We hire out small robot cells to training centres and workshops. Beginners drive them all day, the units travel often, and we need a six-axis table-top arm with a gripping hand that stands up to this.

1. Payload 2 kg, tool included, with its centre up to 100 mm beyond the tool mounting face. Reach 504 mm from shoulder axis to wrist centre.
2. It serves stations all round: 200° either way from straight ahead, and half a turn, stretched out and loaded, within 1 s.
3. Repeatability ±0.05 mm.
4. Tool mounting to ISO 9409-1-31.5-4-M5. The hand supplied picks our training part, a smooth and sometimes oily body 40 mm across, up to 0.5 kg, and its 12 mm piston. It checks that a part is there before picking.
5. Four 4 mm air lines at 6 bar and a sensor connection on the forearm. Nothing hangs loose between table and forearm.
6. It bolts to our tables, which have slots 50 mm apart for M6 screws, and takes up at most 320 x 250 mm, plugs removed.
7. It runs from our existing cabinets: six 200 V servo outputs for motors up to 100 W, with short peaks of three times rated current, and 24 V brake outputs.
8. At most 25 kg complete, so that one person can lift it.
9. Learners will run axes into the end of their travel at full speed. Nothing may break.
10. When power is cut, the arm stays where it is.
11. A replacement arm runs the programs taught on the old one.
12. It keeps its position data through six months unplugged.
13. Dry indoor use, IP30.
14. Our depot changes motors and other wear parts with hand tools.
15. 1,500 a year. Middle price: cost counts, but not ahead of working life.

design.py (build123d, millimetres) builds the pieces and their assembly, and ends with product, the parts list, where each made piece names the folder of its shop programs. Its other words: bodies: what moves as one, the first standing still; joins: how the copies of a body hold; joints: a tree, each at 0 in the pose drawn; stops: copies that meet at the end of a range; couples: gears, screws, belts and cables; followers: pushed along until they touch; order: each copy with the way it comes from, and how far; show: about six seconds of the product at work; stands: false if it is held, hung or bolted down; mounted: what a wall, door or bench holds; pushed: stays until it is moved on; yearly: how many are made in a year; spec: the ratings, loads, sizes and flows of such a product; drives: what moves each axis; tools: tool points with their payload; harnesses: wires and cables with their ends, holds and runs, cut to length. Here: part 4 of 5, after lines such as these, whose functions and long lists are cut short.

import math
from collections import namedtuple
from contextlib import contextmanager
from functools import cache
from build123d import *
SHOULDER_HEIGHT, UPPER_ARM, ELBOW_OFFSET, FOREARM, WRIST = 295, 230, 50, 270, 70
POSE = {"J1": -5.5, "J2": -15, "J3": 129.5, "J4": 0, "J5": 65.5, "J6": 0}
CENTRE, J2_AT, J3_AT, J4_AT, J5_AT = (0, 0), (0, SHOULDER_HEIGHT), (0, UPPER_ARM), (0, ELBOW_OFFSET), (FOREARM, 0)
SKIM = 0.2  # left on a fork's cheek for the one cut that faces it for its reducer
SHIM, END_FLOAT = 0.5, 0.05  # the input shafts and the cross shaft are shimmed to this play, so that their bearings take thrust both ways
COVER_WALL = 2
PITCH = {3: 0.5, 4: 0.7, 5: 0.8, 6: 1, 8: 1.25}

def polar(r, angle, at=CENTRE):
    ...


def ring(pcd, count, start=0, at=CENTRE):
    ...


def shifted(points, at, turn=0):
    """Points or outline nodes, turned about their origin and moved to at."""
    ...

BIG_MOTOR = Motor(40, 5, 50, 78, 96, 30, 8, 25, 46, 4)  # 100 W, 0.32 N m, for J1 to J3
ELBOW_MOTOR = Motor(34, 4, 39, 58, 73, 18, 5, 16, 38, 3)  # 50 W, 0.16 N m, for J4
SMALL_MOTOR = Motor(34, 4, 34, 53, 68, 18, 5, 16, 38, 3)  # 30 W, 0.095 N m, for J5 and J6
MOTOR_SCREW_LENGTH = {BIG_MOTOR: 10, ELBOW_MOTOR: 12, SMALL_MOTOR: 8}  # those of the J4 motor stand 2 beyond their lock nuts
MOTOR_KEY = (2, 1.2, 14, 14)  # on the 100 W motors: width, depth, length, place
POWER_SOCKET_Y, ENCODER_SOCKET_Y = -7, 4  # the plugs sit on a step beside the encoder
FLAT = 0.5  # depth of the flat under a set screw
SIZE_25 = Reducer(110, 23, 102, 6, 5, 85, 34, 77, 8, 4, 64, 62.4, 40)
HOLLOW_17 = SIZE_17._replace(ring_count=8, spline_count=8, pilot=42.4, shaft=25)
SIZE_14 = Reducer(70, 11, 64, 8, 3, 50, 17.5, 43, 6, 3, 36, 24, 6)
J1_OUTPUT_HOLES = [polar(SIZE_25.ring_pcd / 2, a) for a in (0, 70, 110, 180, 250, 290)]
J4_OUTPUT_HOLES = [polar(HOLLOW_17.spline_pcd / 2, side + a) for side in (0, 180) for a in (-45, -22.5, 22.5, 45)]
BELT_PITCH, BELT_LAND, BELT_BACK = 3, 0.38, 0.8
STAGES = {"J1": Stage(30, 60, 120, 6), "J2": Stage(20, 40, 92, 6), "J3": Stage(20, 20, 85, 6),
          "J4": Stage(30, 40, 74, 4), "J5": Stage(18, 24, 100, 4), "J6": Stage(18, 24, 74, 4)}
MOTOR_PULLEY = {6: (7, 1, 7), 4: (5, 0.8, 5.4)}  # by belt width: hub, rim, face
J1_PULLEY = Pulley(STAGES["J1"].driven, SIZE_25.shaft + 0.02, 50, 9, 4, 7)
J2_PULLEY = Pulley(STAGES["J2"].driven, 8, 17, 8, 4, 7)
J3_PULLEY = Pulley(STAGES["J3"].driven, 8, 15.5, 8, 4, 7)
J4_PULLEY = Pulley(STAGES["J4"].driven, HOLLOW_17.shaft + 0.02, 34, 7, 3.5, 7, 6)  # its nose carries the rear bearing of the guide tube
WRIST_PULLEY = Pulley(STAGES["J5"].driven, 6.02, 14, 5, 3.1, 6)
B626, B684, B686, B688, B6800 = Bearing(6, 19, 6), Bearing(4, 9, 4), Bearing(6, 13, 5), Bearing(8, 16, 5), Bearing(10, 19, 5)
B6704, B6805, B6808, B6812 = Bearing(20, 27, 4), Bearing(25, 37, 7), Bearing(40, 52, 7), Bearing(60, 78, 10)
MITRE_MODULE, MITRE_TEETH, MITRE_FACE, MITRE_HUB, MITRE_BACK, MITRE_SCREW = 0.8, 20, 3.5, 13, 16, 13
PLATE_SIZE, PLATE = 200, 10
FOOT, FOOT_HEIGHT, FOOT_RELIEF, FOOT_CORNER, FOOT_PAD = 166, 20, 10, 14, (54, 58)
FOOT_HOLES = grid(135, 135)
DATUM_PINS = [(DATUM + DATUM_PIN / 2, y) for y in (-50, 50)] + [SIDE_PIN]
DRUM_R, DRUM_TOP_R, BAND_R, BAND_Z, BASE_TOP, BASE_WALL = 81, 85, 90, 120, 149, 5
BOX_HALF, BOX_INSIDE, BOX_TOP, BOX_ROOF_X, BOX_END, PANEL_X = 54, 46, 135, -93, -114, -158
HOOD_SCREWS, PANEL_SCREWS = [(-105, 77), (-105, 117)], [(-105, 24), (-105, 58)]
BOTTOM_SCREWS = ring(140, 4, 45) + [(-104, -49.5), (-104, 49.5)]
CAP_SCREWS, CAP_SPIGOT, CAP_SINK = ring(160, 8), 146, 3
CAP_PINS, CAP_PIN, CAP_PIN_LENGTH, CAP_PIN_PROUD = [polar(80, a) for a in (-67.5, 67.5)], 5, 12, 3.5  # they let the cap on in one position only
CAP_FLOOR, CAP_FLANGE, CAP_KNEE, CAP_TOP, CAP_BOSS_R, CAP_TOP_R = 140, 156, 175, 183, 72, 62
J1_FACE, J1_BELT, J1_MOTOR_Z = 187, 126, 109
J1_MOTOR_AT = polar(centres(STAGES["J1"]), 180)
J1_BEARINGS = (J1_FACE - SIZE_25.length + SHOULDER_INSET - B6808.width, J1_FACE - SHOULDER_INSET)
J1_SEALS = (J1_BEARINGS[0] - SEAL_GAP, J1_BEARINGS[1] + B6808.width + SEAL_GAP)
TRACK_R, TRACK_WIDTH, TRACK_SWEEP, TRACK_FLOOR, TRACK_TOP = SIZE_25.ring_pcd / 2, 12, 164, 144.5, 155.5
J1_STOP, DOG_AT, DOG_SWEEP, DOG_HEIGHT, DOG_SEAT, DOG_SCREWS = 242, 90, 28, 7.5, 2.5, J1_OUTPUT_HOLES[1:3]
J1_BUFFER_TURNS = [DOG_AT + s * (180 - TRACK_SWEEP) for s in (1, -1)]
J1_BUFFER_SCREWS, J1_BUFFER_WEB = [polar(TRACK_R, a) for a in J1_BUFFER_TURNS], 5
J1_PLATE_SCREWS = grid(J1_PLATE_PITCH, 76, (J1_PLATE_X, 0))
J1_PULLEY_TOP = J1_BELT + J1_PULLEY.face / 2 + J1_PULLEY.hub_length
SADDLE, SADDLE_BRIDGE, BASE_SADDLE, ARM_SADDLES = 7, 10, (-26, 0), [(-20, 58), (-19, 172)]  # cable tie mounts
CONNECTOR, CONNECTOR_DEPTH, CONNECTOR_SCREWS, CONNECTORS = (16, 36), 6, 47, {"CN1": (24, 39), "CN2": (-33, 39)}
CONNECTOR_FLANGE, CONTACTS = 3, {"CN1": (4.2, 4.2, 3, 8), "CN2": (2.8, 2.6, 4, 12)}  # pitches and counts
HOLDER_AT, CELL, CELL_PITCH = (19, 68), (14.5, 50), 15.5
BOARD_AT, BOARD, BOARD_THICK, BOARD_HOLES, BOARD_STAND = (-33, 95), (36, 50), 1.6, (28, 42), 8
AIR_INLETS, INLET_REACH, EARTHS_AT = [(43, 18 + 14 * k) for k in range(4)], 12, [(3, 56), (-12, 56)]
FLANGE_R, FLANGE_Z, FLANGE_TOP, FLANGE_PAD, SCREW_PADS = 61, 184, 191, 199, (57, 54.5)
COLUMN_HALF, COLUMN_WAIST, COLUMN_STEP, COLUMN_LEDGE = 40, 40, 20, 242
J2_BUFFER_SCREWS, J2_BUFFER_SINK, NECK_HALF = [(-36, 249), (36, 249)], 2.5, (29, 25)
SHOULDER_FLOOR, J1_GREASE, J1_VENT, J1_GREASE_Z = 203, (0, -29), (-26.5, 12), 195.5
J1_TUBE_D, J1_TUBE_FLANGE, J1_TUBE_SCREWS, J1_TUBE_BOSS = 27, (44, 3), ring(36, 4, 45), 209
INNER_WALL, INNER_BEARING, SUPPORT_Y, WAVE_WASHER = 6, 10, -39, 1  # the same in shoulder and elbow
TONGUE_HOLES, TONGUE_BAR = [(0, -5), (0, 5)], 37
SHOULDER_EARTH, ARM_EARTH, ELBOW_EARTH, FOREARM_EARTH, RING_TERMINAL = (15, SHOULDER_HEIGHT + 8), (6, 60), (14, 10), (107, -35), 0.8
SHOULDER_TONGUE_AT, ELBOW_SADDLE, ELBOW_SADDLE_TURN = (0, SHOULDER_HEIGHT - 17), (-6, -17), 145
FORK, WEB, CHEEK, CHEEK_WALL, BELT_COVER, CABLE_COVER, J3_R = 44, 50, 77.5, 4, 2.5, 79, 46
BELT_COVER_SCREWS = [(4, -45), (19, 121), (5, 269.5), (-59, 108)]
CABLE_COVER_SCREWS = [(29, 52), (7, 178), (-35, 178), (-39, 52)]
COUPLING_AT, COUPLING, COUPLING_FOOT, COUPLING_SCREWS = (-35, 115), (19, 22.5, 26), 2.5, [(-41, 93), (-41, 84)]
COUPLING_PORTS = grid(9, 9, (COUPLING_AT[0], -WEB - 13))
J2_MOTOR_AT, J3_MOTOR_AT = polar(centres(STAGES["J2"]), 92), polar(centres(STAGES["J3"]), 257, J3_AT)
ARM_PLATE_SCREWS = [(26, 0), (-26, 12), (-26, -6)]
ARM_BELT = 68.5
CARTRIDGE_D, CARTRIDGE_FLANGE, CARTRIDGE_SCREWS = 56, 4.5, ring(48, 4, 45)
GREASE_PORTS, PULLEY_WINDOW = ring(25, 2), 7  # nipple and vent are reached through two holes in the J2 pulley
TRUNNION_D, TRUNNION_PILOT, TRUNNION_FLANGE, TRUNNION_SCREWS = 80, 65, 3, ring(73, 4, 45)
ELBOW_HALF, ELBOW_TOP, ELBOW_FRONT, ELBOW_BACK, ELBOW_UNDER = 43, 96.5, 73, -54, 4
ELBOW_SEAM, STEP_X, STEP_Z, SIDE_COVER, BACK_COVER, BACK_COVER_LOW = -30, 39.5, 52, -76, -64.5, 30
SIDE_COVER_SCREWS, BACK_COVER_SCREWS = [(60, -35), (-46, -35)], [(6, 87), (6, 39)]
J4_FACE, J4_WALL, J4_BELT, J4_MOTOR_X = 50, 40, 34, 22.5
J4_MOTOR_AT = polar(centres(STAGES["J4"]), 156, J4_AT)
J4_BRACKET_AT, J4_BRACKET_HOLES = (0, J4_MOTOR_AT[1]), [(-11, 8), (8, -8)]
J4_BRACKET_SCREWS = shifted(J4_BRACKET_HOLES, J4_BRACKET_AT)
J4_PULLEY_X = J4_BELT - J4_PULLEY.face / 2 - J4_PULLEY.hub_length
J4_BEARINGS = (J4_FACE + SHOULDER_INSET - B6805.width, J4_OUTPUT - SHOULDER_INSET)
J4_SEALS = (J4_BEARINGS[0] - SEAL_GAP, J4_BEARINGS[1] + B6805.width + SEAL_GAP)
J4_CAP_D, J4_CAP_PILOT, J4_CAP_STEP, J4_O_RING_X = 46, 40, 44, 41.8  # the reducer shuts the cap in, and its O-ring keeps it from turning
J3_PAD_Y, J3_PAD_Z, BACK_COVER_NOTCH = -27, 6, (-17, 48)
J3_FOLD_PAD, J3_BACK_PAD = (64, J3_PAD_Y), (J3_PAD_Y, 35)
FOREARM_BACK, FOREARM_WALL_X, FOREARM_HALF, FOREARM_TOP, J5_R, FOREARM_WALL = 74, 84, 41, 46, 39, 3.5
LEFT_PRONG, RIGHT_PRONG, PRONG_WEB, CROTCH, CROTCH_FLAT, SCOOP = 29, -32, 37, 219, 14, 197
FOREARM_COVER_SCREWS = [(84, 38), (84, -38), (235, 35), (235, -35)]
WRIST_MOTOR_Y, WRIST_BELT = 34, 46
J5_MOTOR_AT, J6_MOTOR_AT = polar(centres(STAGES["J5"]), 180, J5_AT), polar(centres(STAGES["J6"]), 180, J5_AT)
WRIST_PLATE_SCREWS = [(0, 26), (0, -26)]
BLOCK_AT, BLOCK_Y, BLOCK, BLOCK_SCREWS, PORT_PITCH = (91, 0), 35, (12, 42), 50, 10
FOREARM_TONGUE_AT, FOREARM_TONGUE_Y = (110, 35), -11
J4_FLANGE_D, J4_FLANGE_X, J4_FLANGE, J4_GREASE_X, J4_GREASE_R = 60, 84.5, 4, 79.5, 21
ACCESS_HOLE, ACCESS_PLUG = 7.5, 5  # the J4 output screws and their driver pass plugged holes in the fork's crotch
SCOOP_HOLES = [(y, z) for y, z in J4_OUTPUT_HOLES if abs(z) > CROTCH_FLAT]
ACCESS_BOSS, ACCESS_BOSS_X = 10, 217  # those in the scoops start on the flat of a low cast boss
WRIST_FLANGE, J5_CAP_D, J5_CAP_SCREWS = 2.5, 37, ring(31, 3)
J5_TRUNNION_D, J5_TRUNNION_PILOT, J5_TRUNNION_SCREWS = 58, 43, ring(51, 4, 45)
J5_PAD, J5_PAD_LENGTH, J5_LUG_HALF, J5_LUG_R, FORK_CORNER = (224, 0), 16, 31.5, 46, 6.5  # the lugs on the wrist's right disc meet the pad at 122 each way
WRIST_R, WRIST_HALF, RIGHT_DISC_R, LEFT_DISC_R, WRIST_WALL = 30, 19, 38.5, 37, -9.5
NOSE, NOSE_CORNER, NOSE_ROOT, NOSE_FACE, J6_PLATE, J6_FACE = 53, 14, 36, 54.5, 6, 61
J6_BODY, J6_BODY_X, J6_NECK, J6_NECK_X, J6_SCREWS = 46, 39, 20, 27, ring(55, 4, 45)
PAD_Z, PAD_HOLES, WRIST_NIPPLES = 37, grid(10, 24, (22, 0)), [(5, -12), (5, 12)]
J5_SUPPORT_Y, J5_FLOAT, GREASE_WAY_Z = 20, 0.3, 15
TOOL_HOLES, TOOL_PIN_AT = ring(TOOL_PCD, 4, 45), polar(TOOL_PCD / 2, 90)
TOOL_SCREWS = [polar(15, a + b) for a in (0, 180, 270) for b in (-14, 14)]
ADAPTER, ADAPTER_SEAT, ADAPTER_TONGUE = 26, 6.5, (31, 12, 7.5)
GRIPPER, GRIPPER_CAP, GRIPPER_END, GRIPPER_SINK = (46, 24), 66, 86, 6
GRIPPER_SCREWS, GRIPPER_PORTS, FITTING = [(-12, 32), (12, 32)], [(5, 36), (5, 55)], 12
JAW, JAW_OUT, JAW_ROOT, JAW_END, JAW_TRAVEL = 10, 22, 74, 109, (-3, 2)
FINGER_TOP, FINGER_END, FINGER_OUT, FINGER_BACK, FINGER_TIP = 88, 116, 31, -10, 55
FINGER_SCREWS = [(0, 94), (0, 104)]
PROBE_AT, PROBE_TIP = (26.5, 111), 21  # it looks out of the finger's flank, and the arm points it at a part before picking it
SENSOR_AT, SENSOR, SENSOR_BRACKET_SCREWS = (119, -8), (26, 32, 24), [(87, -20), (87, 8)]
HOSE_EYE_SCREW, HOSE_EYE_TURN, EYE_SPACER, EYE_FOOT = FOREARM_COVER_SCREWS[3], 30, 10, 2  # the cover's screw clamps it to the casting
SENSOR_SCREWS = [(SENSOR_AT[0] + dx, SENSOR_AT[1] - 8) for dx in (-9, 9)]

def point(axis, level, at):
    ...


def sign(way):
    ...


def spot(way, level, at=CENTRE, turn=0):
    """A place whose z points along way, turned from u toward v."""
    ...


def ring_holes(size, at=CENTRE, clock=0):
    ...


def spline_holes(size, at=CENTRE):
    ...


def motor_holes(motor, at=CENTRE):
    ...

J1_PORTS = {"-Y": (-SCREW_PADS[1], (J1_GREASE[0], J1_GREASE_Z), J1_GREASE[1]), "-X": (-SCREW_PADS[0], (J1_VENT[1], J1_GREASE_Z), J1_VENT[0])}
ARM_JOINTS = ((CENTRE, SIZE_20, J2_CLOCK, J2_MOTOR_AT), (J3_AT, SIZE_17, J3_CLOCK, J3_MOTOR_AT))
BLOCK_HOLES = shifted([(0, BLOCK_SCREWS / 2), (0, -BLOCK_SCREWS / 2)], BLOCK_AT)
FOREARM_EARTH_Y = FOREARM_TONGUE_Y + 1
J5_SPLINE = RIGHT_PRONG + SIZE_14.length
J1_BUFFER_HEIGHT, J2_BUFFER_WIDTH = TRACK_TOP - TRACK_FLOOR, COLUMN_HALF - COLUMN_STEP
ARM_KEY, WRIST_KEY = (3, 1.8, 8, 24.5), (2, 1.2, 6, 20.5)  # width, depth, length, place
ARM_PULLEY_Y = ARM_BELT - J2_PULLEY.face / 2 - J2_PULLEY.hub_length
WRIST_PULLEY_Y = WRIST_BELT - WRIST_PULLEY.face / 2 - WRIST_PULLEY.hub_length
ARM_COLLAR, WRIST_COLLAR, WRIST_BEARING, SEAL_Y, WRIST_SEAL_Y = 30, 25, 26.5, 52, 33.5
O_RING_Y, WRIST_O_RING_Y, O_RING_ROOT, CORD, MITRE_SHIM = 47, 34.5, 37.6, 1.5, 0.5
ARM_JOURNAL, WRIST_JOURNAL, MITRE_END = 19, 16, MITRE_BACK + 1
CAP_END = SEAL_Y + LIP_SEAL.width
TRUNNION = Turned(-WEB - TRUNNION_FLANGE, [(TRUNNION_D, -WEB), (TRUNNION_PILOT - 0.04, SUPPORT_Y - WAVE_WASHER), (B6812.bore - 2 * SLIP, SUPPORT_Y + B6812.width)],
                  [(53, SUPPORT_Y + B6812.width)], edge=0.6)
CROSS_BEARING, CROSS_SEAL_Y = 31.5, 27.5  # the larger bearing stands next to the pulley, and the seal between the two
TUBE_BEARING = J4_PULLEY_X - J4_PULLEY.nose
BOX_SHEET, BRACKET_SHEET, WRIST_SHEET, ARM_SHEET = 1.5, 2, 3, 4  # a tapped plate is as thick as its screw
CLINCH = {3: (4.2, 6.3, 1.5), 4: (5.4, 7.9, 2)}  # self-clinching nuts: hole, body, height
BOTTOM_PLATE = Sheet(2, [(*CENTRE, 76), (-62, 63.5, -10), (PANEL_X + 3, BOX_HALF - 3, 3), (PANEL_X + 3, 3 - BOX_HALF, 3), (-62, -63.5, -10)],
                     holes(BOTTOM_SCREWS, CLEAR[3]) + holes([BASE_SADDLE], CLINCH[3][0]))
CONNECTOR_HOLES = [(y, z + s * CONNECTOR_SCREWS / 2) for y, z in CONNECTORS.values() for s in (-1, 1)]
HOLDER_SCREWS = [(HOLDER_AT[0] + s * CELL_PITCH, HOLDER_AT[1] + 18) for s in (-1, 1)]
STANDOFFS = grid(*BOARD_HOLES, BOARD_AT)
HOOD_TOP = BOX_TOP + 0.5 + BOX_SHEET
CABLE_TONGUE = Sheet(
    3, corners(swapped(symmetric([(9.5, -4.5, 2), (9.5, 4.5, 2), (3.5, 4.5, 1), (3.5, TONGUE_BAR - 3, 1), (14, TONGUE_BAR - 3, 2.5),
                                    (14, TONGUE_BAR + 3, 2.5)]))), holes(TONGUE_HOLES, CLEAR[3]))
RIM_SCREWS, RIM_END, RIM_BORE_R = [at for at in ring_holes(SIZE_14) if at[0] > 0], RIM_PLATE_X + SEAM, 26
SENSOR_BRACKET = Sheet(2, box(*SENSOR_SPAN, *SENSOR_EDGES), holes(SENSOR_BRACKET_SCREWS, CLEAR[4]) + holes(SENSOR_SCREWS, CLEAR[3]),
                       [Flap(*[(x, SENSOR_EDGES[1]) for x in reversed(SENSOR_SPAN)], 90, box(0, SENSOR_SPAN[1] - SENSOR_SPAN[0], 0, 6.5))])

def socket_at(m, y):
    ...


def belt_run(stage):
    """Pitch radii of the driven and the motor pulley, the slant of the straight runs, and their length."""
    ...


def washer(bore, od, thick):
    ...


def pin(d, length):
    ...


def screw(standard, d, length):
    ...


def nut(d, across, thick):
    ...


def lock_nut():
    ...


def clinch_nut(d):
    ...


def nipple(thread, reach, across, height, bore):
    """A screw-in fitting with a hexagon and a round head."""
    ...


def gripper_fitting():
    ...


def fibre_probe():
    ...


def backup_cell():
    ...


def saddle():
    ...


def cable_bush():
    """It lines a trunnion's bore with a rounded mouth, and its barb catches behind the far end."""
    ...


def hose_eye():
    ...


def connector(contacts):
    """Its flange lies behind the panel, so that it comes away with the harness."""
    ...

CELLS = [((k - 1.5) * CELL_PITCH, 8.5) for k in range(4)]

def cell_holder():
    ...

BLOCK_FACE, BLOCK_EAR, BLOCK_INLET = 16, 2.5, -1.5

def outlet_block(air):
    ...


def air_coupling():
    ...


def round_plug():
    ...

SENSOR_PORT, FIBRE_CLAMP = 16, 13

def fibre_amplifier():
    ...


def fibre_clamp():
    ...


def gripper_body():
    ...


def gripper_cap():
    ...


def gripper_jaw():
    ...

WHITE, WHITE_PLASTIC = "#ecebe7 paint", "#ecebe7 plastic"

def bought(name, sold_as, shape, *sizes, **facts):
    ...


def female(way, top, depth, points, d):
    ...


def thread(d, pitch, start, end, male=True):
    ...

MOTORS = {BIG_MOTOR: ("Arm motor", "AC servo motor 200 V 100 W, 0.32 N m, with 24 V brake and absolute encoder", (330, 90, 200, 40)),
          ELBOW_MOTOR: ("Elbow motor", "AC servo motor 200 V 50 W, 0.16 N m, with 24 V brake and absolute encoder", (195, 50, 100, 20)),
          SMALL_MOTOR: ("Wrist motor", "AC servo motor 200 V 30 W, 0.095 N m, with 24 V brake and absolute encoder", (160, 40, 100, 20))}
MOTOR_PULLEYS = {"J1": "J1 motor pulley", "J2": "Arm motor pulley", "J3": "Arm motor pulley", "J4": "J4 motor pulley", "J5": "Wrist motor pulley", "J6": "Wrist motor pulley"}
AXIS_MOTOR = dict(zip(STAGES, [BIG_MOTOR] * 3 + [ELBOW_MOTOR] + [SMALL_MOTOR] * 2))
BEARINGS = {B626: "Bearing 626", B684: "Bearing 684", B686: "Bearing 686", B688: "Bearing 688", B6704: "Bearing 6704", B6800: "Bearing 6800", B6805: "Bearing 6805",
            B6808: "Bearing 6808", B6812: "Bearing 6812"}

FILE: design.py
bought("Cable saddle", "screw-on cable tie mount, M3", saddle, material="PA6", finish="white plastic", grams=1)
bought("Cable bush", "open snap bushing for a 53 mm hole", cable_bush, material="PA6", finish="black plastic", grams=7)
bought("Access plug", f"push-in blanking plug for a {ACCESS_HOLE} mm hole", pin, ACCESS_HOLE + 0.2, ACCESS_PLUG, material="rubber EPDM", finish=WHITE_PLASTIC, grams=0.25)
bought("Hose eye", "screw-on cable guide ring, 16 mm, for M3", hose_eye, material="PA6", finish="white plastic", grams=1)
bought("Eye spacer", f"aluminium round spacer M3 x {EYE_SPACER}, plain, outside 6", washer, 3.2, 6, EYE_SPACER, material="aluminium 6061", finish="aluminium", grams=0.55)
for kind, name, rating, finish in (("Power", "CN1", "24 poles, 600 V 9 A", "dark grey plastic"), ("Signal", "CN2", "48 poles, 250 V 3 A", "grey plastic")):
    bought(f"{kind} connector", f"panel connector for rear mounting, {rating}, with M3 inserts", connector, CONTACTS[name], material="PBT-GF30 V0", finish=finish, grams=30,
           threads=female("+Z", CONNECTOR_FLANGE, CONNECTOR_FLANGE, ring(CONNECTOR_SCREWS, 2, 90), 3))
bought("Earthing screw M3x8", "button head screw with a serrated face that cuts through paint, M3x8", screw, "ISO7380", 3, 8, material="steel", finish="zinc steel", grams=0.6,
       threads=thread(3, PITCH[3], (0, 0, 0), (0, 0, -8)))
bought("Air inlet", "bulkhead push-in union for 4 mm tube, M8x1", nipple, 8, INLET_REACH, 10, 10, 4, material="brass", finish="nickel", grams=7, threads=thread(8, 1, (0, 0, 0), (0, 0, -INLET_REACH)))
bought("Inlet nut", "ISO4035 M8x1", nut, 8, 13, 4)
bought("Lock nut", "ISO10511 M3", lock_nut)
for d in CLINCH:
    bought(f"Clinch nut M{d}", f"CLINCH M{d}", clinch_nut, d)
bought("Standoff", f"STANDOFF M3x{BOARD_STAND}", washer, 3, 4.2, BOARD_STAND)
bought("Cell holder", "battery clip for four AA cells", cell_holder, material="PP", finish="black plastic", grams=15,
       threads=female("-Z", 0, 4, shifted(HOLDER_SCREWS, (-HOLDER_AT[0], -HOLDER_AT[1])), 3))
bought("Backup cell", "lithium primary cell ER6, 3.6 V 2 Ah, with lead, plug and pull tab", backup_cell, material="steel", finish="#6a3d9a plastic", grams=17)
bought("Air outlet block", "four-way push-in elbow block for 4 mm tube", outlet_block, True, material="PBT-GF30", finish="black plastic", grams=18)
bought("Air coupling", "four-way straight push-in coupling for 4 mm tube, with foot", air_coupling, material="PBT-GF30", finish="black plastic", grams=16)
bought("Hand socket", "flange socket M8, 8 poles, side entry", outlet_block, False, material="PBT-GF30", finish="black plastic", grams=16,
       threads=thread(8, 1, (0, 0, BLOCK_FACE), (0, 0, BLOCK_FACE - 7), False))
bought("Sensor plug", "moulded M8 plug", round_plug, material="PA6", finish="black plastic", grams=6, threads=thread(8, 1, (0, 0, 0), (0, 0, -6)))
bought("Fibre amplifier", "fibre-optic sensor unit 24 V", fibre_amplifier, material="ABS", finish="#dcdde0 plastic", grams=25,
       threads=thread(8, 1, (0, -SENSOR[1] / 2, SENSOR_PORT), (0, 7 - SENSOR[1] / 2, SENSOR_PORT), False))
bought("Fibre clamp", "fibre-optic sensor unit 24 V", fibre_clamp, material="ABS", finish="black plastic", grams=3)
bought("Fibre probe", "fibre-optic probe M4 with 3 mm sleeve", fibre_probe, material="brass", finish="nickel", grams=3, threads=thread(4, PITCH[4], (0, 0, 0), (0, 0, -9)))
AIR_GRIPPER = "parallel air gripper, cylinder 16, stroke 5 a jaw, 100 N at 6 bar"
bought("Gripper body", AIR_GRIPPER, gripper_body, material="aluminium 6061", finish="aluminium", grams=110, threads=female("+X", GRIPPER[0] / 2, 5, GRIPPER_PORTS, 3))
bought("Gripper guide", AIR_GRIPPER, gripper_cap, material="PA6-GF30", finish="black plastic", grams=30)
bought("Gripper jaw", AIR_GRIPPER, gripper_jaw, material="hardened steel", finish="grey steel", grams=25, threads=female("+X", JAW_OUT, 8, FINGER_SCREWS, 4))
bought("Gripper fitting", "push-in fitting M3 for 4 mm tube", gripper_fitting, material="brass", finish="nickel", grams=3, threads=thread(3, PITCH[3], (0, 0, 0), (0, 0, -3.5)))

# ================================================================ frames and order of assembly
FRAME = {"base": Location((0, 0, PLATE), (0, 0, -90))}
FRAME["shoulder"] = FRAME["base"] * Rot(0, 0, POSE["J1"])
FRAME["upper arm"] = FRAME["shoulder"] * Pos(0, 0, SHOULDER_HEIGHT) * Rot(0, POSE["J2"], 0)
FRAME["elbow"] = FRAME["upper arm"] * Pos(0, 0, UPPER_ARM) * Rot(0, POSE["J3"] - 90, 0)
FRAME["forearm"] = FRAME["elbow"] * Pos(0, 0, ELBOW_OFFSET) * Rot(POSE["J4"], 0, 0)
FRAME["wrist"] = FRAME["forearm"] * Pos(FOREARM, 0, 0) * Rot(0, POSE["J5"], 0)
FRAME["hand"] = FRAME["wrist"] * spot("+X", WRIST, turn=POSE["J6"])  # its Z runs along the tool
COPIES, BODIES, JOINS, ORDER, MOTOR_AT, EARTH_SCREWS = {}, {}, [], [], {}, {}
STEPS = [ORDER]


def heading(frame, vector):
    return (frame * Pos(vector)).position - frame.position


def toward(link, way, length=1):
    return heading(FRAME[link], point(way, sign(way) * length, CENTRE))


def copy_of(piece, link, place, body=None):
    COPIES.setdefault(piece, []).append(FRAME[link] * place)
    name = f"{piece}-{len(COPIES[piece])}"
    BODIES.setdefault(body or link, []).append(name)
    return name


def put(names, link=None, way=None, travel=60):
    """A step of the order; way is the side that it comes from, or a list of moves (way, length) from its place outward."""
    how = {"path": [toward(link, *move) for move in way]} if isinstance(way, list) else {"from": toward(link, way), "travel": travel} if way else {}
    STEPS[-1].append({"put": names, **how})


def fit(piece, link, place=Location(), way=None, travel=60, body=None, pressed_in=None):
    name = copy_of(piece, link, place, body)
    put([name], link, way, travel)
    if pressed_in:
        JOINS.append([name, pressed_in, "press"])
    return name


@contextmanager
def bench(name, link, way, travel=60):
    """What is built aside and then put on as one."""
    STEPS.append([])
    yield
    steps = STEPS.pop()
    STEPS[-1].append({"group": name, "steps": steps})
    put(["@" + name], link, way, travel)


def screw_piece(kind, d, length):
    standard, name = {"Cap": "ISO4762", "Button": "ISO7380", "Set": "ISO4026"}[kind], f"{kind} screw M{d}x{length}"
    bought(name, f"{standard} M{d}x{length}", screw, standard, d, length, finish="zinc steel")
    return name


def screws(d, length, link, way, level, points, kind="Cap", travel=90):
    names = [copy_of(screw_piece(kind, d, length), link, spot(way, level, at)) for at in points]
    put(names, link, way, travel)
    return names


def hub(piece, link, place, body, bore, screw_z, slides_on=1, tips=(-FLAT, -FLAT)):
    """A pulley or gear with two set screws; tips is how far they stand off the shaft's round."""
    frame = FRAME[link] * place
    STEPS[-1].append({"put": [copy_of(piece, link, place, body)], "from": heading(frame, (0, 0, slides_on)), "travel": 40})
    for turn, tip in zip((0, 90), tips):
        name = copy_of(screw_piece("Set", 3, 4), link, place * Rot(0, 0, turn) * spot("+X", bore / 2 + tip + 4, (0, screw_z)), body)
        STEPS[-1].append({"put": [name], "from": heading(frame, polar(1, turn)), "travel": 50})


def ball_bearing(size, link, place, way, shaft_body, pressed_in=None, pressed_on=None, seat_body=None):
    outer, inner = copy_of(f"{BEARINGS[size]} outer ring", link, place, seat_body), copy_of(f"{BEARINGS[size]} inner ring", link, place, shaft_body)
    put([outer, inner], link, way)
    JOINS.append([outer, pressed_in, "press"] if pressed_in else [inner, pressed_on, "press"])


# Each belt drive: its link, the way the motor's shaft points, the middle of the belt, the two centres, and the motor's flange.
Drive = namedtuple("Drive", "link way belt driven motor flange")
DRIVES = {"J1": Drive("base", "+Z", J1_BELT, CENTRE, J1_MOTOR_AT, J1_MOTOR_Z),
          "J2": Drive("upper arm", "+Y", ARM_BELT, CENTRE, J2_MOTOR_AT, WEB),
          "J3": Drive("upper arm", "+Y", ARM_BELT, J3_AT, J3_MOTOR_AT, WEB),
          "J4": Drive("elbow", "+X", J4_BELT, J4_AT, J4_MOTOR_AT, J4_MOTOR_X),
          "J5": Drive("forearm", "-Y", -WRIST_BELT, J5_AT, J5_MOTOR_AT, -WRIST_MOTOR_Y),
          "J6": Drive("forearm", "+Y", WRIST_BELT, J5_AT, J6_MOTOR_AT, WRIST_MOTOR_Y)}


def clocking(axis):
    """The bearing of the motor from the driven pulley, and the turns at which that pulley and the motor's mesh with the belt."""
    drive, (r1, r2, slant, run) = DRIVES[axis], belt_run(STAGES[axis])
    line = math.degrees(math.atan2(drive.motor[1] - drive.driven[1], drive.motor[0] - drive.driven[0]))
    sense, top = -1 if drive.way == "+Y" else 1, math.pi / 2 - slant
    return line, line + sense * math.degrees(top + BELT_PITCH / 2 / r1), line + sense * math.degrees(top - (BELT_PITCH / 2 - run) % BELT_PITCH / r2)


def servo(axis, turn):
    drive, motor = DRIVES[axis], AXIS_MOTOR[axis]
    place = spot(drive.way, drive.flange, drive.motor, turn)
    parts = {part: copy_of(f"{MOTORS[motor][0]} {part}", drive.link, place) for part in ("stator", "brake", "encoder")}
    parts["rotor"] = copy_of(f"{MOTORS[motor][0]} rotor", drive.link, spot(drive.way, drive.flange, drive.motor, clocking(axis)[2]), f"{axis} rotor")
    MOTOR_AT[axis] = (FRAME[drive.link] * place, parts)
    put(list(parts.values()))


def servo_screws(axis, turn=0):
    drive, motor = DRIVES[axis], AXIS_MOTOR[axis]
    back = "-+"[drive.way[0] == "-"] + drive.way[1]
    screws(motor.screw, MOTOR_SCREW_LENGTH[motor], drive.link, back, drive.flange + sign(back) * motor.flange, shifted(motor_holes(motor), drive.motor, turn), travel=110)


def servo_pulley(axis):
    drive, (length, rim, width) = DRIVES[axis], MOTOR_PULLEY[STAGES[axis].width]
    place = spot(drive.way, drive.belt - sign(drive.way) * (length + rim + width / 2), drive.motor, clocking(axis)[2])
    shaft, keyed = AXIS_MOTOR[axis].shaft, AXIS_MOTOR[axis] is BIG_MOTOR
    if keyed:
        lay_key("Motor key", MOTOR_KEY, shaft, drive.link, spot(drive.way, drive.flange, drive.motor, clocking(axis)[2]), f"{axis} rotor", MOTOR_AT[axis][1]["rotor"])
    hub(MOTOR_PULLEYS[axis], drive.link, place, f"{axis} rotor", shaft, length / 2, tips=(MOTOR_KEY[0] - MOTOR_KEY[1], 0) if keyed else (-FLAT, -FLAT))


def lay_belt(axis):
    drive = DRIVES[axis]
    place = spot(drive.way, drive.belt - sign(drive.way) * STAGES[axis].width / 2, drive.driven, clocking(axis)[0])
    STEPS[-1].append({"put": [copy_of(f"{axis} belt", drive.link, place)], "in_place": "wound"})


def reducer(axis, ring_link, ring_place, spline_link, spline_place, input_link, input_place):
    return [copy_of(f"{axis} flexspline", ring_link, ring_place), copy_of(f"{axis} circular spline", spline_link, spline_place),
            copy_of(f"{axis} wave generator", input_link, input_place, f"{axis} input")]


def cable_tongue(link, level, at, way):
    fit("Cable tongue", link, spot("-Y", level, at, -90), way)
    return screws(3, 8, link, "-Y", level - CABLE_TONGUE.t, shifted(TONGUE_HOLES, at, -90), "Button")


def cable_saddle(link, way, level, at, turn, length):
    fit("Cable saddle", link, spot(way, level, at, turn), way)
    screws(3, length, link, way, level + 2 * sign(way), [at], "Button")


def earth_screw(link, level, at):
    EARTH_SCREWS[link] = (*screws(3, 5, link, "-Y", level - RING_TERMINAL, [at], "Button"), level, at)


def earthing_screws(way, points):
    """They bond panel and hood to the base."""
    put([copy_of("Earthing screw M3x8", "base", spot(way, sign(way) * (BOX_HALF + BOX_SHEET), at)) for at in points], "base", way, 90)


def vent_plugs(link, way, level, points):
    screws(4, 4, link, way, level, points, "Set")


def elbow_stop(way, level, at):
    fit("Stop pad", "elbow", spot(way, level, at), way)
    screws(3, 8, "elbow", way, level + 3 * sign(way), [at], "Button")


def fill_joint(axis, link, casting, at, n):
    """Bearings and reducer go into the shoulder or the elbow."""
    arm_at, size, clock, _ = ARM_JOINTS[n - 1]
    ball_bearing(B688, link, spot("+Y", INNER_BEARING, at), "+Y", f"{axis} input", casting)
    put(reducer(axis, "upper arm", spot("-Y", FORK, arm_at, clock), link, spot("-Y", FORK, at), "upper arm", spot("-Y", FORK, arm_at, clocking(axis)[1])), link, "+Y")
    screws(3, 16, link, "-Y", INNER_WALL, spline_holes(size, at))
    ball_bearing(B6812, link, spot("+Y", SUPPORT_Y, at), "-Y", "upper arm", casting)

def close_joint(axis, pulley, n):
    """The input cartridge from the left and the trunnion from the right pin the upper arm's fork to its joint."""
    (at, size, clock, _), link, body, turn = ARM_JOINTS[n - 1], "upper arm", f"{axis} input", clocking(axis)[1]
    with bench(f"{axis} cartridge", link, "+Y", 90):
        cap = fit("Bearing cap", link, spot("+Y", 0, at))
        fit("Arm shim", link, spot("+Y", FORK + B6800.width + END_FLOAT, at), "-Y")
        with bench(f"{axis} input shaft", link, "-Y", 60):
            shaft = fit("Input shaft", link, spot("+Y", 0, at, turn), body=body)
            ball_bearing(B6800, link, spot("+Y", FORK, at), "+Y", body, pressed_on=shaft)
        fit("Lip seal", link, spot("+Y", SEAL_Y, at), "+Y", pressed_in=cap)
        lay_key("Arm key", ARM_KEY, size.shaft, link, spot("+Y", 0, at, turn), body, shaft)
        STEPS[-1].append({"put": [copy_of("O-ring", link, spot("+Y", O_RING_Y, at))], "from": toward(link, "-Y"), "travel": 50})
        vent_plugs(link, "+Y", CAP_END, shifted(GREASE_PORTS[:1], at))
        fit("Grease nipple", link, spot("+Y", CAP_END, shifted(GREASE_PORTS, at)[1], 30), "+Y")
        hub(f"{axis} pulley", link, spot("+Y", ARM_PULLEY_Y, at, turn), body, pulley.bore, pulley.screw)
    screws(3, 10, link, "+Y", WEB + CARTRIDGE_FLANGE, shifted(CARTRIDGE_SCREWS, at))
    screws(3, 12, link, "+Y", WEB, ring_holes(size, at, clock))
    with bench(f"{axis} trunnion", link, "-Y", 60):
        fit("Trunnion", link, spot("+Y", 0, at))
        JOINS.append([fit("Cable bush", link, spot("+Y", 0, at, 90 + 180 * n), "-Y"), f"Trunnion-{n}", "snap"])
        fit("Trunnion wave washer", link, spot("-Y", SUPPORT_Y, at), "+Y")
    screws(3, 8, link, "-Y", TRUNNION.start, shifted(TRUNNION_SCREWS, at), "Button")


def lay_key(piece, sizes, d, link, place, body, shaft):
    name = copy_of(piece, link, place * Pos(d / 2 - sizes[1], 0, sizes[3]), body)
    STEPS[-1].append({"put": [name], "from": heading(FRAME[link] * place, (1, 0, 0)), "travel": 40})
    JOINS.append([name, shaft, "press"])


# ---- base and J1
fit("Base", "base")
for at in CAP_PINS:
    fit("Cap dowel", "base", spot("-Z", BASE_TOP + CAP_PIN_PROUD, at), "+Z", pressed_in="Base-1")
with bench("waist", "base", "+Z", 60):
    fit("Base cap", "base")
    fit("J1 seal", "base", spot("-Z", J1_SEALS[0]), "+Z", pressed_in="Base cap-1")
    for way, turn in zip(("+Z", "-Z"), J1_BUFFER_TURNS):
        fit("J1 buffer", "base", spot(way, TRACK_FLOOR + J1_BUFFER_HEIGHT / 2, turn=turn), "+Z")
    screws(3, 12, "base", "+Z", TRACK_FLOOR + (J1_BUFFER_HEIGHT + J1_BUFFER_WEB) / 2, J1_BUFFER_SCREWS)
    fit("Stop slider", "base", spot("+Z", TRACK_FLOOR, turn=DOG_AT + 180), "+Z", body="J1 slider")
    with bench("J1 reducer", "base", "+Z", 80):
        put(reducer("J1", "shoulder", spot("-Z", J1_FACE), "base", spot("-Z", J1_FACE), "base", spot("-Z", J1_FACE, turn=clocking("J1")[1])))
        J1_DOG = fit("Stop dog", "shoulder", spot("-Z", J1_FACE - SIZE_25.ring, turn=DOG_AT), "-Z")
        screws(5, 10, "shoulder", "-Z", J1_FACE - SIZE_25.ring - DOG_SEAT, DOG_SCREWS)
        for link, level, way in zip(("base", "shoulder"), J1_BEARINGS, ("-Z", "+Z")):
            ball_bearing(B6808, link, spot("+Z", level), way, "J1 input", pressed_on="J1 wave generator-1")
    screws(4, 20, "base", "-Z", CAP_FLOOR, spline_holes(SIZE_25))
    hub("J1 pulley", "base", spot("-Z", J1_PULLEY_TOP, turn=clocking("J1")[1]), "J1 input", J1_PULLEY.bore, J1_PULLEY.screw)
screws(4, 12, "base", "+Z", CAP_FLANGE - CAP_SINK, CAP_SCREWS)
with bench("J1 motor", "base", "-X", 90):
    servo("J1", 45)
    fit("J1 motor plate", "base", spot("+Z", J1_MOTOR_Z), "+Z")
    servo_screws("J1", 45)
    servo_pulley("J1")
lay_belt("J1")
screws(4, 10, "base", "+Z", J1_MOTOR_Z + ARM_SHEET, J1_PLATE_SCREWS)

# ---- shoulder and J2
with bench("shoulder", "shoulder", "+Z", 100):
    fit("Shoulder", "shoulder")
    fit("J1 guide tube", "shoulder", way="-Z")
    screws(3, 8, "shoulder", "-Z", SHOULDER_FLOOR - J1_TUBE_FLANGE[1], J1_TUBE_SCREWS, "Button")
    fit("J1 seal", "shoulder", spot("+Z", J1_SEALS[1]), "-Z", 90, pressed_in="Shoulder-1")
    fill_joint("J2", "shoulder", "Shoulder-1", J2_AT, 1)
    earth_screw("shoulder", INNER_WALL, SHOULDER_EARTH)
    fit("Grease nipple", "shoulder", spot("-Y", *J1_PORTS["-Y"][:2]), "-Y")
    vent_plugs("shoulder", "-X", J1_PORTS["-X"][0], [J1_PORTS["-X"][1]])
    for turn in (180, 0):
        fit("J2 buffer", "shoulder", Location((0, COLUMN_STEP + J2_BUFFER_WIDTH / 2, 0), (0, 0, turn)), "+Y")
    screws(4, 25, "shoulder", "+Y", COLUMN_HALF - J2_BUFFER_SINK, J2_BUFFER_SCREWS, "Button")
for x, y in J1_OUTPUT_HOLES:  # the front and rear screws stand under the barrel, and take a ball-ended bit that leans 3 degrees
    outward = ("+Y" if y > 0 else "-Y") if abs(y) > abs(x) else ("+X" if x > 0 else "-X")
    fit(screw_piece("Cap", 5, 20), "shoulder", spot("+Z", FLANGE_PAD, (x, y)), [("+Z", 23), (outward, 130)])
with bench("upper arm", "upper arm", [("+Y", 2 * SKIM), ("+Z", 150)]):
    fit("Upper arm", "upper arm")
    for at, turn in zip(ARM_SADDLES, (90, 270)):
        cable_saddle("upper arm", "-Y", -WEB, at, turn, 8)
    earth_screw("upper arm", -WEB, ARM_EARTH)
    fit("Air coupling", "upper arm", way="-Y")
    screws(3, 8, "upper arm", "-Y", -WEB - COUPLING_FOOT, COUPLING_SCREWS, "Button")
close_joint("J2", J2_PULLEY, 1)

# ---- elbow, J3 and J4
with bench("elbow", "upper arm", "+Z", 150):
    fit("Elbow", "elbow")
    fill_joint("J3", "elbow", "Elbow-1", CENTRE, 2)
    cable_saddle("elbow", "-Y", INNER_WALL, ELBOW_SADDLE, ELBOW_SADDLE_TURN, 6)
    earth_screw("elbow", INNER_WALL, ELBOW_EARTH)
    elbow_stop("-Z", J3_PAD_Z, J3_FOLD_PAD)
    elbow_stop("-X", ELBOW_BACK, J3_BACK_PAD)
    with bench("J4 reducer", "elbow", "+X", 70):
        put(reducer("J4", "elbow", spot("+X", J4_FACE, J4_AT), "forearm", spot("+X", J4_FACE), "elbow", spot("+X", J4_FACE, J4_AT, clocking("J4")[1])))
        ball_bearing(B6805, "elbow", spot("+X", J4_BEARINGS[0], J4_AT), "-X", "J4 input", pressed_on="J4 wave generator-1")
        ball_bearing(B6805, "forearm", spot("+X", J4_BEARINGS[1]), "+X", "J4 input", pressed_on="J4 wave generator-1")
        with bench("J4 cap", "elbow", "-X", 40):
            fit("J4 cap", "elbow", spot("+X", 0, J4_AT))
            fit("J4 seal", "elbow", spot("-X", J4_SEALS[0], J4_AT), "+X", pressed_in="J4 cap-1")
            fit("O-ring", "elbow", spot("+X", J4_O_RING_X, J4_AT), "-X")
        hub("J4 pulley", "elbow", spot("+X", J4_PULLEY_X, J4_AT, clocking("J4")[1]), "J4 input", J4_PULLEY.bore, J4_PULLEY.screw, -1)
        with bench("tube bearing", "elbow", "-X", 30):
            fit("Tube bush", "forearm", spot("+X", 0))
            ball_bearing(B6704, "forearm", spot("+X", TUBE_BEARING), "-X", "forearm", "J4 pulley-1", seat_body="J4 input")
            JOINS.append(["Bearing 6704 inner ring-1", "Tube bush-1", "press"])
    screws(3, 25, "elbow", "+X", J4_FACE + HOLLOW_17.ring, ring_holes(HOLLOW_17, J4_AT))
    fit("J4 motor bracket", "elbow", spot("-Y", ELBOW_SEAM, J4_BRACKET_AT), "-Y")
    screws(3, 8, "elbow", "-Y", ELBOW_SEAM - BRACKET_SHEET, J4_BRACKET_SCREWS)
    with bench("J4 motor", "elbow", "-Y", 60):
        servo("J4", 0)
        servo_pulley("J4")
    lay_belt("J4")
    for at in shifted(motor_holes(ELBOW_MOTOR), J4_MOTOR_AT, 90):
        fit("Lock nut", "elbow", spot("+X", J4_MOTOR_X + BRACKET_SHEET, at), [("-Z", 3), ("-Y", 60)])
    servo_screws("J4", 90)
close_joint("J3", J3_PULLEY, 2)
for axis, turn in (("J2", 90), ("J3", 270)):
    with bench(f"{axis} motor", "upper arm", "+Y", 140):
        servo(axis, turn)
        fit("Arm motor plate", "upper arm", spot("-Y", WEB + ARM_SHEET, DRIVES[axis].motor), "+Y")
        servo_screws(axis)
        servo_pulley(axis)
    screws(4, 10, "upper arm", "+Y", WEB + ARM_SHEET, shifted(ARM_PLATE_SCREWS, DRIVES[axis].motor))
    lay_belt(axis)
# The base harness is tied to its tongue on the bench. It is fed through the cable bush and down the J1 tube; the tongue follows it
# in, and its two screws are driven straight through the bush.
BASE_WIRED = cable_tongue("shoulder", INNER_WALL, SHOULDER_TONGUE_AT, [("-Y", 6), ("+Z", 36), ("-Y", 80)])[-1]

# ---- forearm
with bench("forearm", "forearm", "+X", 80):
    fit("Forearm", "forearm")
    earth_screw("forearm", FOREARM_EARTH_Y, FOREARM_EARTH)
    fit("Grease nipple", "forearm", spot("+Y", FOREARM_HALF, (J4_GREASE_X, 0), 30), "+Y")
    vent_plugs("forearm", "-Y", -FOREARM_HALF, [(J4_GREASE_X, 0)])
with bench("J4 tube", "forearm", [("+X", 80), ("+Y", 90)]):
    fit("Tube flange", "forearm", spot("+X", 0))
    fit("J4 seal", "forearm", spot("+X", J4_SEALS[1]), "-X", pressed_in="Tube flange-1")
    JOINS.append([fit("J4 guide tube", "forearm", spot("+X", 0), "-X"), "Tube flange-1", "glue"])  # with retaining compound
JOINS.append(["Tube bush-1", "J4 guide tube-1", "press"])
screws(3, 20, "forearm", "+X", J4_FLANGE_X + J4_FLANGE, J4_OUTPUT_HOLES, travel=250)
for y, z in J4_OUTPUT_HOLES:
    fit("Access plug", "forearm", spot("-X", ACCESS_BOSS_X - 0.5 if (y, z) in SCOOP_HOLES else CROTCH, (y, z)), "+X", 110, pressed_in="Forearm-1")
cable_tongue("forearm", FOREARM_TONGUE_Y, FOREARM_TONGUE_AT, "-Y")

# ---- wrist, J5 and J6
J5_TURN, CROSS_TURN = clocking("J5")[1], clocking("J6")[1]
J6_TURN = CROSS_TURN + POSE["J5"] + 180 / MITRE_TEETH
with bench("wrist", "forearm", [("+Y", 2 * SKIM), ("+X", 100)]):
    fit("Wrist housing", "wrist")
    ball_bearing(B684, "wrist", spot("+Y", J5_SPLINE), "-Y", "J5 input", pressed_on="J5 shaft-1")
    put(reducer("J5", "forearm", spot("+Y", RIGHT_PRONG, J5_AT), "wrist", spot("+Y", RIGHT_PRONG), "forearm", spot("+Y", RIGHT_PRONG, J5_AT, J5_TURN)), "wrist", "-Y")
    screws(3, 10, "wrist", "+Y", WRIST_WALL, spline_holes(SIZE_14))
    ball_bearing(B6808, "wrist", spot("+Y", J5_SUPPORT_Y), "+Y", "forearm", "Wrist housing-1")
    with bench("J6 reducer", "wrist", "+X", 70):
        put(reducer("J6", "hand", Pos(0, 0, -WRIST), "wrist", spot("+X", 0), "wrist", spot("+X", 0, turn=J6_TURN)))
        fit("Gear spacer", "wrist", spot("+X", 0), "-X", body="J6 input")
        fit("Gear shim", "wrist", spot("+X", MITRE_END), "-X", body="J6 input")
        hub("Mitre gear", "wrist", spot("+X", 0, turn=J6_TURN), "J6 input", 6, MITRE_SCREW, -1)
    screws(3, 12, "wrist", "+X", NOSE_FACE + J6_PLATE, J6_SCREWS)
    put([copy_of("Grease nipple", "wrist", spot("+Z", WRIST_R - 1, at)) for at in WRIST_NIPPLES], "wrist", "+Z")
    vent_plugs("wrist", "-Z", 1 - WRIST_R, WRIST_NIPPLES)
fit("Stop block", "forearm", spot("+Y", RIGHT_PRONG + SKIM, J5_PAD), [("+Y", 3), ("+Z", 80)])
screws(3, 10, "forearm", "-Y", -PRONG_WEB, [J5_PAD])
with bench("J5 cartridge", "forearm", "-Y", 60):
    fit("J5 cap", "forearm", spot("-Y", 0, J5_AT))
    fit("Wrist shim", "forearm", spot("-Y", -WRIST_BEARING - B686.width - END_FLOAT, J5_AT), "+Y")
    with bench("J5 input shaft", "forearm", "+Y", 60):
        fit("J5 shaft", "forearm", spot("-Y", 0, J5_AT, J5_TURN), body="J5 input")
        ball_bearing(B686, "forearm", spot("-Y", -WRIST_BEARING, J5_AT), "-Y", "J5 input", pressed_on="J5 shaft-1")
    fit("Wrist lip seal", "forearm", spot("-Y", -WRIST_SEAL_Y, J5_AT), "-Y", pressed_in="J5 cap-1")
    fit("Wrist O-ring", "forearm", spot("-Y", -WRIST_O_RING_Y, J5_AT), "+Y", 50)
    lay_key("Wrist key", WRIST_KEY, SIZE_14.shaft, "forearm", spot("-Y", 0, J5_AT, J5_TURN), "J5 input", "J5 shaft-1")
    hub("Wrist pulley", "forearm", spot("-Y", -WRIST_PULLEY_Y, J5_AT, J5_TURN), "J5 input", WRIST_PULLEY.bore, WRIST_PULLEY.screw)
screws(3, 6, "forearm", "-Y", -PRONG_WEB - WRIST_FLANGE, shifted(J5_CAP_SCREWS, J5_AT), "Button")
fit("Rim plate", "forearm", spot("-Y", -PRONG_WEB, J5_AT), "-Y")
screws(3, 14, "forearm", "-Y", -FOREARM_HALF, shifted(RIM_SCREWS, J5_AT))
screws(3, 10, "forearm", "-Y", -PRONG_WEB, shifted(RIM_SCREWS, J5_AT, 180))
with bench("J6 cartridge", "forearm", "+Y", 60):
    fit("J5 trunnion", "forearm", spot("+Y", 0, J5_AT))
    with bench("cross shaft", "forearm", "-Y", 60):
        fit("Cross shaft", "forearm", spot("+Y", 0, J5_AT, CROSS_TURN), body="J6 cross shaft")
        ball_bearing(B686, "forearm", spot("+Y", MITRE_END, J5_AT), "-Y", "J6 cross shaft", pressed_on="Cross shaft-1")
    fit("Cross shaft seal", "forearm", spot("+Y", CROSS_SEAL_Y, J5_AT), "+Y", pressed_in="J5 trunnion-1")
    fit("Arm shim", "forearm", spot("+Y", CROSS_BEARING - SHIM - END_FLOAT, J5_AT), "+Y")
    ball_bearing(B626, "forearm", spot("+Y", CROSS_BEARING, J5_AT), "+Y", "J6 cross shaft", pressed_on="Cross shaft-1")
    hub("Mitre gear", "forearm", spot("+Y", 0, J5_AT, CROSS_TURN), "J6 cross shaft", 6, MITRE_SCREW, -1)
    hub("Wrist pulley", "forearm", spot("+Y", WRIST_PULLEY_Y, J5_AT, CROSS_TURN), "J6 cross shaft", WRIST_PULLEY.bore, WRIST_PULLEY.screw)
screws(3, 8, "forearm", "+Y", PRONG_WEB + WRIST_FLANGE, shifted(J5_TRUNNION_SCREWS, J5_AT), "Button")
for axis, block in (("J5", "Hand socket"), ("J6", "Air outlet block")):
    way, level, at = DRIVES[axis].way, DRIVES[axis].flange, DRIVES[axis].motor
    with bench(f"{axis} motor", "forearm", way, 100):
        servo(axis, 90 * sign(way))
        fit("Wrist motor plate", "forearm", spot("-Y", max(level, level + sign(way) * WRIST_SHEET), at), way)
        servo_screws(axis)
        servo_pulley(axis)
    screws(3, 8, "forearm", way, level + sign(way) * WRIST_SHEET, shifted(WRIST_PLATE_SCREWS, at))
    lay_belt(axis)
    fit(block, "forearm", spot(way, sign(way) * BLOCK_Y, BLOCK_AT), way)
    LAST_INSIDE = screws(3, 8, "forearm", way, sign(way) * (BLOCK_Y + BLOCK_EAR), BLOCK_HOLES, "Button")[-1]

# ---- bottom plate, connector box and covers, once the harness is in
with bench("floor", "base", "-Z", 40):
    fit("Bottom plate", "base", spot("+Z", FOOT_RELIEF - BOTTOM_PLATE.t))
    fit("Clinch nut M3", "base", spot("-Z", FOOT_RELIEF - BOTTOM_PLATE.t, BASE_SADDLE), "-Z", pressed_in="Bottom plate-1")
    cable_saddle("base", "+Z", FOOT_RELIEF, BASE_SADDLE, 180, 6)
screws(3, 8, "base", "-Z", FOOT_RELIEF - BOTTOM_PLATE.t, BOTTOM_SCREWS, "Button")
PANEL_OUT = PANEL_X - BOX_SHEET
with bench("connector box", "base", "-X", 90):
    fit("Connector panel", "base", spot("+X", PANEL_OUT))
    for at in STANDOFFS:
        fit("Standoff", "base", spot("+X", PANEL_OUT, at), "-X", pressed_in="Connector panel-1")
    for at in EARTHS_AT:
        fit("Clinch nut M4", "base", spot("+X", PANEL_X, at), "+X", 70, pressed_in="Connector panel-1")
    for piece, at in zip(("Power connector", "Signal connector"), CONNECTORS.values()):
        fit(piece, "base", spot("-X", PANEL_X + CONNECTOR_FLANGE, at), "+X", 80)
    screws(3, 5, "base", "-X", PANEL_OUT, CONNECTOR_HOLES, "Button")
    for at in AIR_INLETS:
        fit("Air inlet", "base", spot("-X", PANEL_OUT, at), "-X")
        fit("Inlet nut", "base", spot("+X", PANEL_X, at), "+X", 70)
    PANEL_EARTHS = screws(4, 5, "base", "+X", PANEL_X + CLINCH[4][2] + RING_TERMINAL, EARTHS_AT)
    fit("Battery board", "base", spot("+X", PANEL_OUT + BOARD_STAND, BOARD_AT), "+X", 70)
    screws(3, 6, "base", "+X", PANEL_OUT + BOARD_STAND + BOARD_THICK, STANDOFFS, "Button")
    fit("Cell holder", "base", spot("+X", PANEL_X, HOLDER_AT), "+X", 70)
    screws(3, 5, "base", "-X", PANEL_OUT, HOLDER_SCREWS, "Button")
    for y, x in CELLS:
        JOINS.append([fit("Backup cell", "base", Pos(PANEL_X + x, HOLDER_AT[0] + y, HOLDER_AT[1] + 2), "+Z"), "Cell holder-1", "clamp"])
for way in ("+Y", "-Y"):
    earthing_screws(way, PANEL_SCREWS)
fit("Motor hood", "base", spot("-Z", HOOD_TOP), "-X", 90)
for way in ("+Y", "-Y"):
    earthing_screws(way, HOOD_SCREWS)
    fit("Forearm cover", "forearm", Rot(0 if way == "+Y" else 180, 0, 0), way)
    screws(3, 6, "forearm", way, sign(way) * (FOREARM_HALF + COVER_WALL), [at for at in FOREARM_COVER_SCREWS if (way, at) != ("+Y", HOSE_EYE_SCREW)])
fit("Belt cover", "upper arm", way="+Y")
screws(3, 8, "upper arm", "+Y", CHEEK + BELT_COVER, BELT_COVER_SCREWS, "Button")
fit("Cable cover", "upper arm", way="-Y")
screws(3, 8, "upper arm", "-Y", -WEB - COVER_WALL, CABLE_COVER_SCREWS)
fit("Elbow side cover", "elbow", way="-Y")
screws(3, 6, "elbow", "+Z", ELBOW_TOP, SIDE_COVER_SCREWS, "Button")
fit("Elbow back cover", "elbow", way="-X")
screws(3, 8, "elbow", "-X", ELBOW_BACK - COVER_WALL, BACK_COVER_SCREWS)

# ---- the finished arm is bolted to its plate
with bench("plate", "base", "-Z", 60):
    fit("Adapter plate", "base", spot("+Z", -PLATE))
    for at in DATUM_PINS:
        fit("Datum pin", "base", spot("+Z", 0.5 - PLATE, at), "+Z", pressed_in="Adapter plate-1")
for x, y in FOOT_HOLES:
    sideways = ("+Y" if y > 0 else "-Y", 60)
    fit("Foot washer", "base", spot("+Z", FOOT_HEIGHT, (x, y)), [("+Z", 5), sideways])
    fit(screw_piece("Cap", 8, 30), "base", spot("+Z", FOOT_HEIGHT + 1.6, (x, y)), [("+Z", 35), sideways])

# ---- tool flange, gripper and sensor
with bench("flange", "hand", "+Z"):
    fit("Tool flange", "hand")
    fit("Tool pin", "hand", spot("+Z", -6, TOOL_PIN_AT), "+Z", pressed_in="Tool flange-1")
screws(3, 10, "hand", "+Z", -4, TOOL_SCREWS)
fit("Gripper adapter", "hand", way="+Z", travel=40)
screws(5, 14, "hand", "+Z", ADAPTER_SEAT, TOOL_HOLES[:2])
for at in TOOL_HOLES[2:]:
    fit(screw_piece("Cap", 5, 14), "hand", spot("+Z", ADAPTER_SEAT, at), [("+Z", 14.2), ("-Y", 60)])
with bench("gripper", "hand", "+Z", 40):
    put([copy_of("Gripper body", "hand", Location()), copy_of("Gripper guide", "hand", Location()),
         copy_of("Gripper jaw", "hand", Location(), "left jaw"), copy_of("Gripper jaw", "hand", Rot(0, 0, 180), "right jaw")])
    for piece, jaw, way in (("Left finger", "left jaw", "+X"), ("Right finger", "right jaw", "-X")):
        FRAME[jaw] = FRAME["hand"]
        fit(piece, jaw, way=way)
        screws(4, 16, jaw, way, sign(way) * FINGER_OUT, FINGER_SCREWS)
    fit("Fibre probe", "left jaw", spot("-Y", FINGER_BACK, PROBE_AT), "-Y")
    for at in GRIPPER_PORTS:
        fit("Gripper fitting", "hand", spot("+X", GRIPPER[0] / 2, at), "+X")
screws(3, 25, "hand", "+Y", GRIPPER[1] / 2 - GRIPPER_SINK, GRIPPER_SCREWS)
SENSOR_Z = FOREARM_TOP + SENSOR_BRACKET.t
fit("Sensor bracket", "forearm", spot("+Z", FOREARM_TOP), "+Z")
screws(4, 8, "forearm", "+Z", SENSOR_Z, SENSOR_BRACKET_SCREWS)
put([copy_of(piece, "forearm", spot("+Z", SENSOR_Z, SENSOR_AT)) for piece in ("Fibre amplifier", "Fibre clamp")], "forearm", "+Z")
screws(3, 30, "forearm", "+Z", SENSOR_Z + SENSOR[2] - 1, SENSOR_SCREWS)
fit("Sensor plug", "forearm", spot("-Y", SENSOR_AT[1] - SENSOR[1] / 2, (SENSOR_AT[0], SENSOR_Z + SENSOR_PORT)), "-Y")
fit("Sensor plug", "forearm", spot("-Y", -BLOCK_Y - BLOCK_FACE, BLOCK_AT), "-Y")
EYE_Y = FOREARM_HALF + COVER_WALL + EYE_SPACER
fit("Eye spacer", "forearm", spot("-Y", EYE_Y, HOSE_EYE_SCREW), "+Y")
fit("Hose eye", "forearm", spot("+Y", EYE_Y, HOSE_EYE_SCREW, HOSE_EYE_TURN), "+Y")
screws(3, 20, "forearm", "+Y", EYE_Y + EYE_FOOT, [HOSE_EYE_SCREW], "Button")

# ================================================================ wiring
# Supply rails, all from the controller in its own cabinet, which also holds their fuses and the stop circuit that cuts drives and brakes:
#   six servo amplifiers, 200 V three-phase: J1 to J3 0.9 A (2.7 A peak), J4 0.6 A (1.8 A), J5 and J6 0.4 A (1.2 A), through CN1, which carries no low voltage
#   protective earth through CN1 to a splice, and from there to each motor and to a screw on the panel, shoulder, upper arm, elbow and forearm
#   brake outputs, 24 V, 0.27 A for each motor, through CN2
#   encoder rail, 5 V, 0.1 A for each encoder, and its serial pair to the amplifier's input, through CN2; the screens are earthed at panel and encoder
#   hand rail, 24 V 0.1 A, and the sensor's switching line to a hand input, through CN2
#   backup rail, 3.6 V 0.3 mA, from four cells, each with its fuse and diode on the battery board, by a pair of wires to each encoder
#   air, 6 bar, from valves outside through four inlets to the outlets on the forearm; two of them work the gripper
def on(link, *xyz):
    return (FRAME[link] * Pos(xyz)).position


def end(copy, by, link, way, level, at, **more):
    return {"on": copy, "by": by, "at": on(link, *point(way, level, at)), "out": toward(link, way), **more}

def hold(link, at, along, **more):
    return {"at": on(link, *at), "along": heading(FRAME[link], along), **more}


def splice(at, along):
    return {"by": "splice", **hold("base", at, along)}


def panel_connector(kind, name):
    (y, z), (dy, dz, columns, rows), back = CONNECTORS[name], CONTACTS[name], PANEL_X + CONNECTOR_FLANGE + CONNECTOR_DEPTH
    return end(f"{kind} connector-1", "solder", "base", "+X", back, (y, z), pins={
        str(k + 1): on("base", back, y + dy * (k % columns - (columns - 1) / 2), z + dz * (k // columns - (rows - 1) / 2)) for k in range(columns * rows)})


def motor_plug(axis, by, y):
    """The J4 motor has its sockets in the encoder's side, facing the window in the elbow."""
    (frame, parts), motor = MOTOR_AT[axis], AXIS_MOTOR[axis]
    part, at, out = (("encoder", (motor.square / 2 - 10.5, y, -motor.brake - 5), (1, 0, 0)) if motor is ELBOW_MOTOR else
                     ("brake", (*socket_at(motor, y), -motor.brake - 1), (0, 0, -1)))
    return {"on": parts[part], "by": by, "at": (frame * Pos(at)).position, "out": heading(frame, out), "row": heading(frame, (0, 1, 0)), "keyed": "by the colour of the housing"}


def inline_plug(by, x, y, way, mate):
    return {"body": "upper arm", "by": by, "at": on("upper arm", x, y, COUPLING_AT[1]), "out": toward("upper arm", way), "row": toward("upper arm", "+X"), "mates": mate}


def motor_ends(axes):
    return {**{f"{axis}M": motor_plug(axis, "Micro-Fit 2x2", POWER_SOCKET_Y) for axis in axes},
            **{f"{axis}E": motor_plug(axis, "JST GH 9", ENCODER_SOCKET_Y) for axis in axes}}


def earth_ends(ways):
    return {f"{link} earth": {**end(copy, "ring M3", link, "-Y", level, at), "out": toward(link, ways[link]), "row": toward(link, "-Y")}
            for link, (copy, level, at) in EARTH_SCREWS.items() if link in ways}


NEAR_AXES, FAR_AXES = list(DRIVES)[:3], list(DRIVES)[3:]


def axis_pins(axis, place):
    """Where an axis's four power wires and nine signal wires end: at the panel, at the plug pairs in the upper arm, or at the motor."""
    n = list(DRIVES).index(axis)
    far = n - len(NEAR_AXES)
    return {"panel": [*[f"CN1.{3 * n + k}" for k in (1, 2, 3)], "earths.1", *[f"CN2.{4 * n + k}" for k in (1, 2, 3, 4)],
                      f"backup.{n + 1}", "returns.1", f"CN2.{29 + n}", f"CN2.{37 + 2 * n}", f"CN2.{38 + 2 * n}"],
            "arm": [f"CN3.{4 * far + k}" for k in range(1, 5)] + [f"CN4.{9 * far + k}" for k in range(1, 10)],
            "motor": [f"{axis}M.{k}" for k in range(1, 5)] + [f"{axis}E.{k}" for k in range(1, 10)]}[place]


def axis_leads(axis, start, finish):
    """Net, both pins, size and colour, and amps; the cores of the data cable have a colour only."""
    size, amps = {BIG_MOTOR: ("AWG24", 0.9), ELBOW_MOTOR: ("AWG26", 0.6), SMALL_MOTOR: ("AWG26", 0.4)}[AXIS_MOTOR[axis]]
    leads = [*[(f"{axis} {phase}", f"{size} {colour} PTFE flex 600 V", amps) for phase, colour in zip("UVW", ("red", "white", "black"))],
             ("PE", f"{size} green-yellow PTFE flex 600 V", 0), ("+5V", "AWG28 red PTFE flex", 0.1), ("GND", "AWG28 black PTFE flex", 0.1),
             (f"{axis} data +", "green", 0.01), (f"{axis} data -", "white", 0.01),
             (f"BAT{axis[1]}", "AWG30 orange PTFE flex", 0.001), ("GND", "AWG30 grey PTFE flex", 0.001), ("screen", "drain", 0),
             (f"{axis} brake +", "AWG28 yellow PTFE flex", 0.27), (f"{axis} brake -", "AWG28 blue PTFE flex", 0.27)]
    return [[net, a, b, *rest] for (net, *rest), a, b in zip(leads, axis_pins(axis, start), axis_pins(axis, finish))]


def axis_wires(axes, start, finish):
    return [lead for axis in axes for lead in axis_leads(axis, start, finish) if "AWG" in lead[3]]


def data_cable(axis, start, finish):
    cores = [(net, a.split("."), b.split("."), colour, amps) for net, a, b, colour, amps in axis_leads(axis, start, finish) if "AWG" not in colour]
    return {"kind": "2xAWG30 screened PTFE twisted-pair robot torsion cable with drain wire", "d": 2.6, "from": cores[0][1][0], "to": cores[0][2][0],
            "cores": [[net, a[1], b[1], *rest] for net, a, b, *rest in cores]}


def hose(start, finish, colour):
    return {"kind": f"PU hose 4x2.5 {colour}", "d": 4, "from": start, "to": finish}


def coupling_ends(way):
    return {f"air{k}": end("Air coupling-1", "fitting", "upper arm", way, COUPLING_AT[1] + sign(way) * COUPLING[2] / 2, at) for k, at in enumerate(COUPLING_PORTS, 1)}


def through(link, points):
    return [on(link, *p) for p in points]


def sleeved(*via):
    """Across a joint the wires and hoses lie loose and greased in a braided sleeve."""
    return {"via": list(via), "cover": "braid"}


BLOCK_SIDE, ARM_RUN = BLOCK_AT[0] + BLOCK[0] / 2, -WEB - SADDLE - 7
ELBOW_TIE, ELBOW_RUN = polar(SADDLE_BRIDGE, ELBOW_SADDLE_TURN, ELBOW_SADDLE), INNER_WALL - SADDLE - 6.5
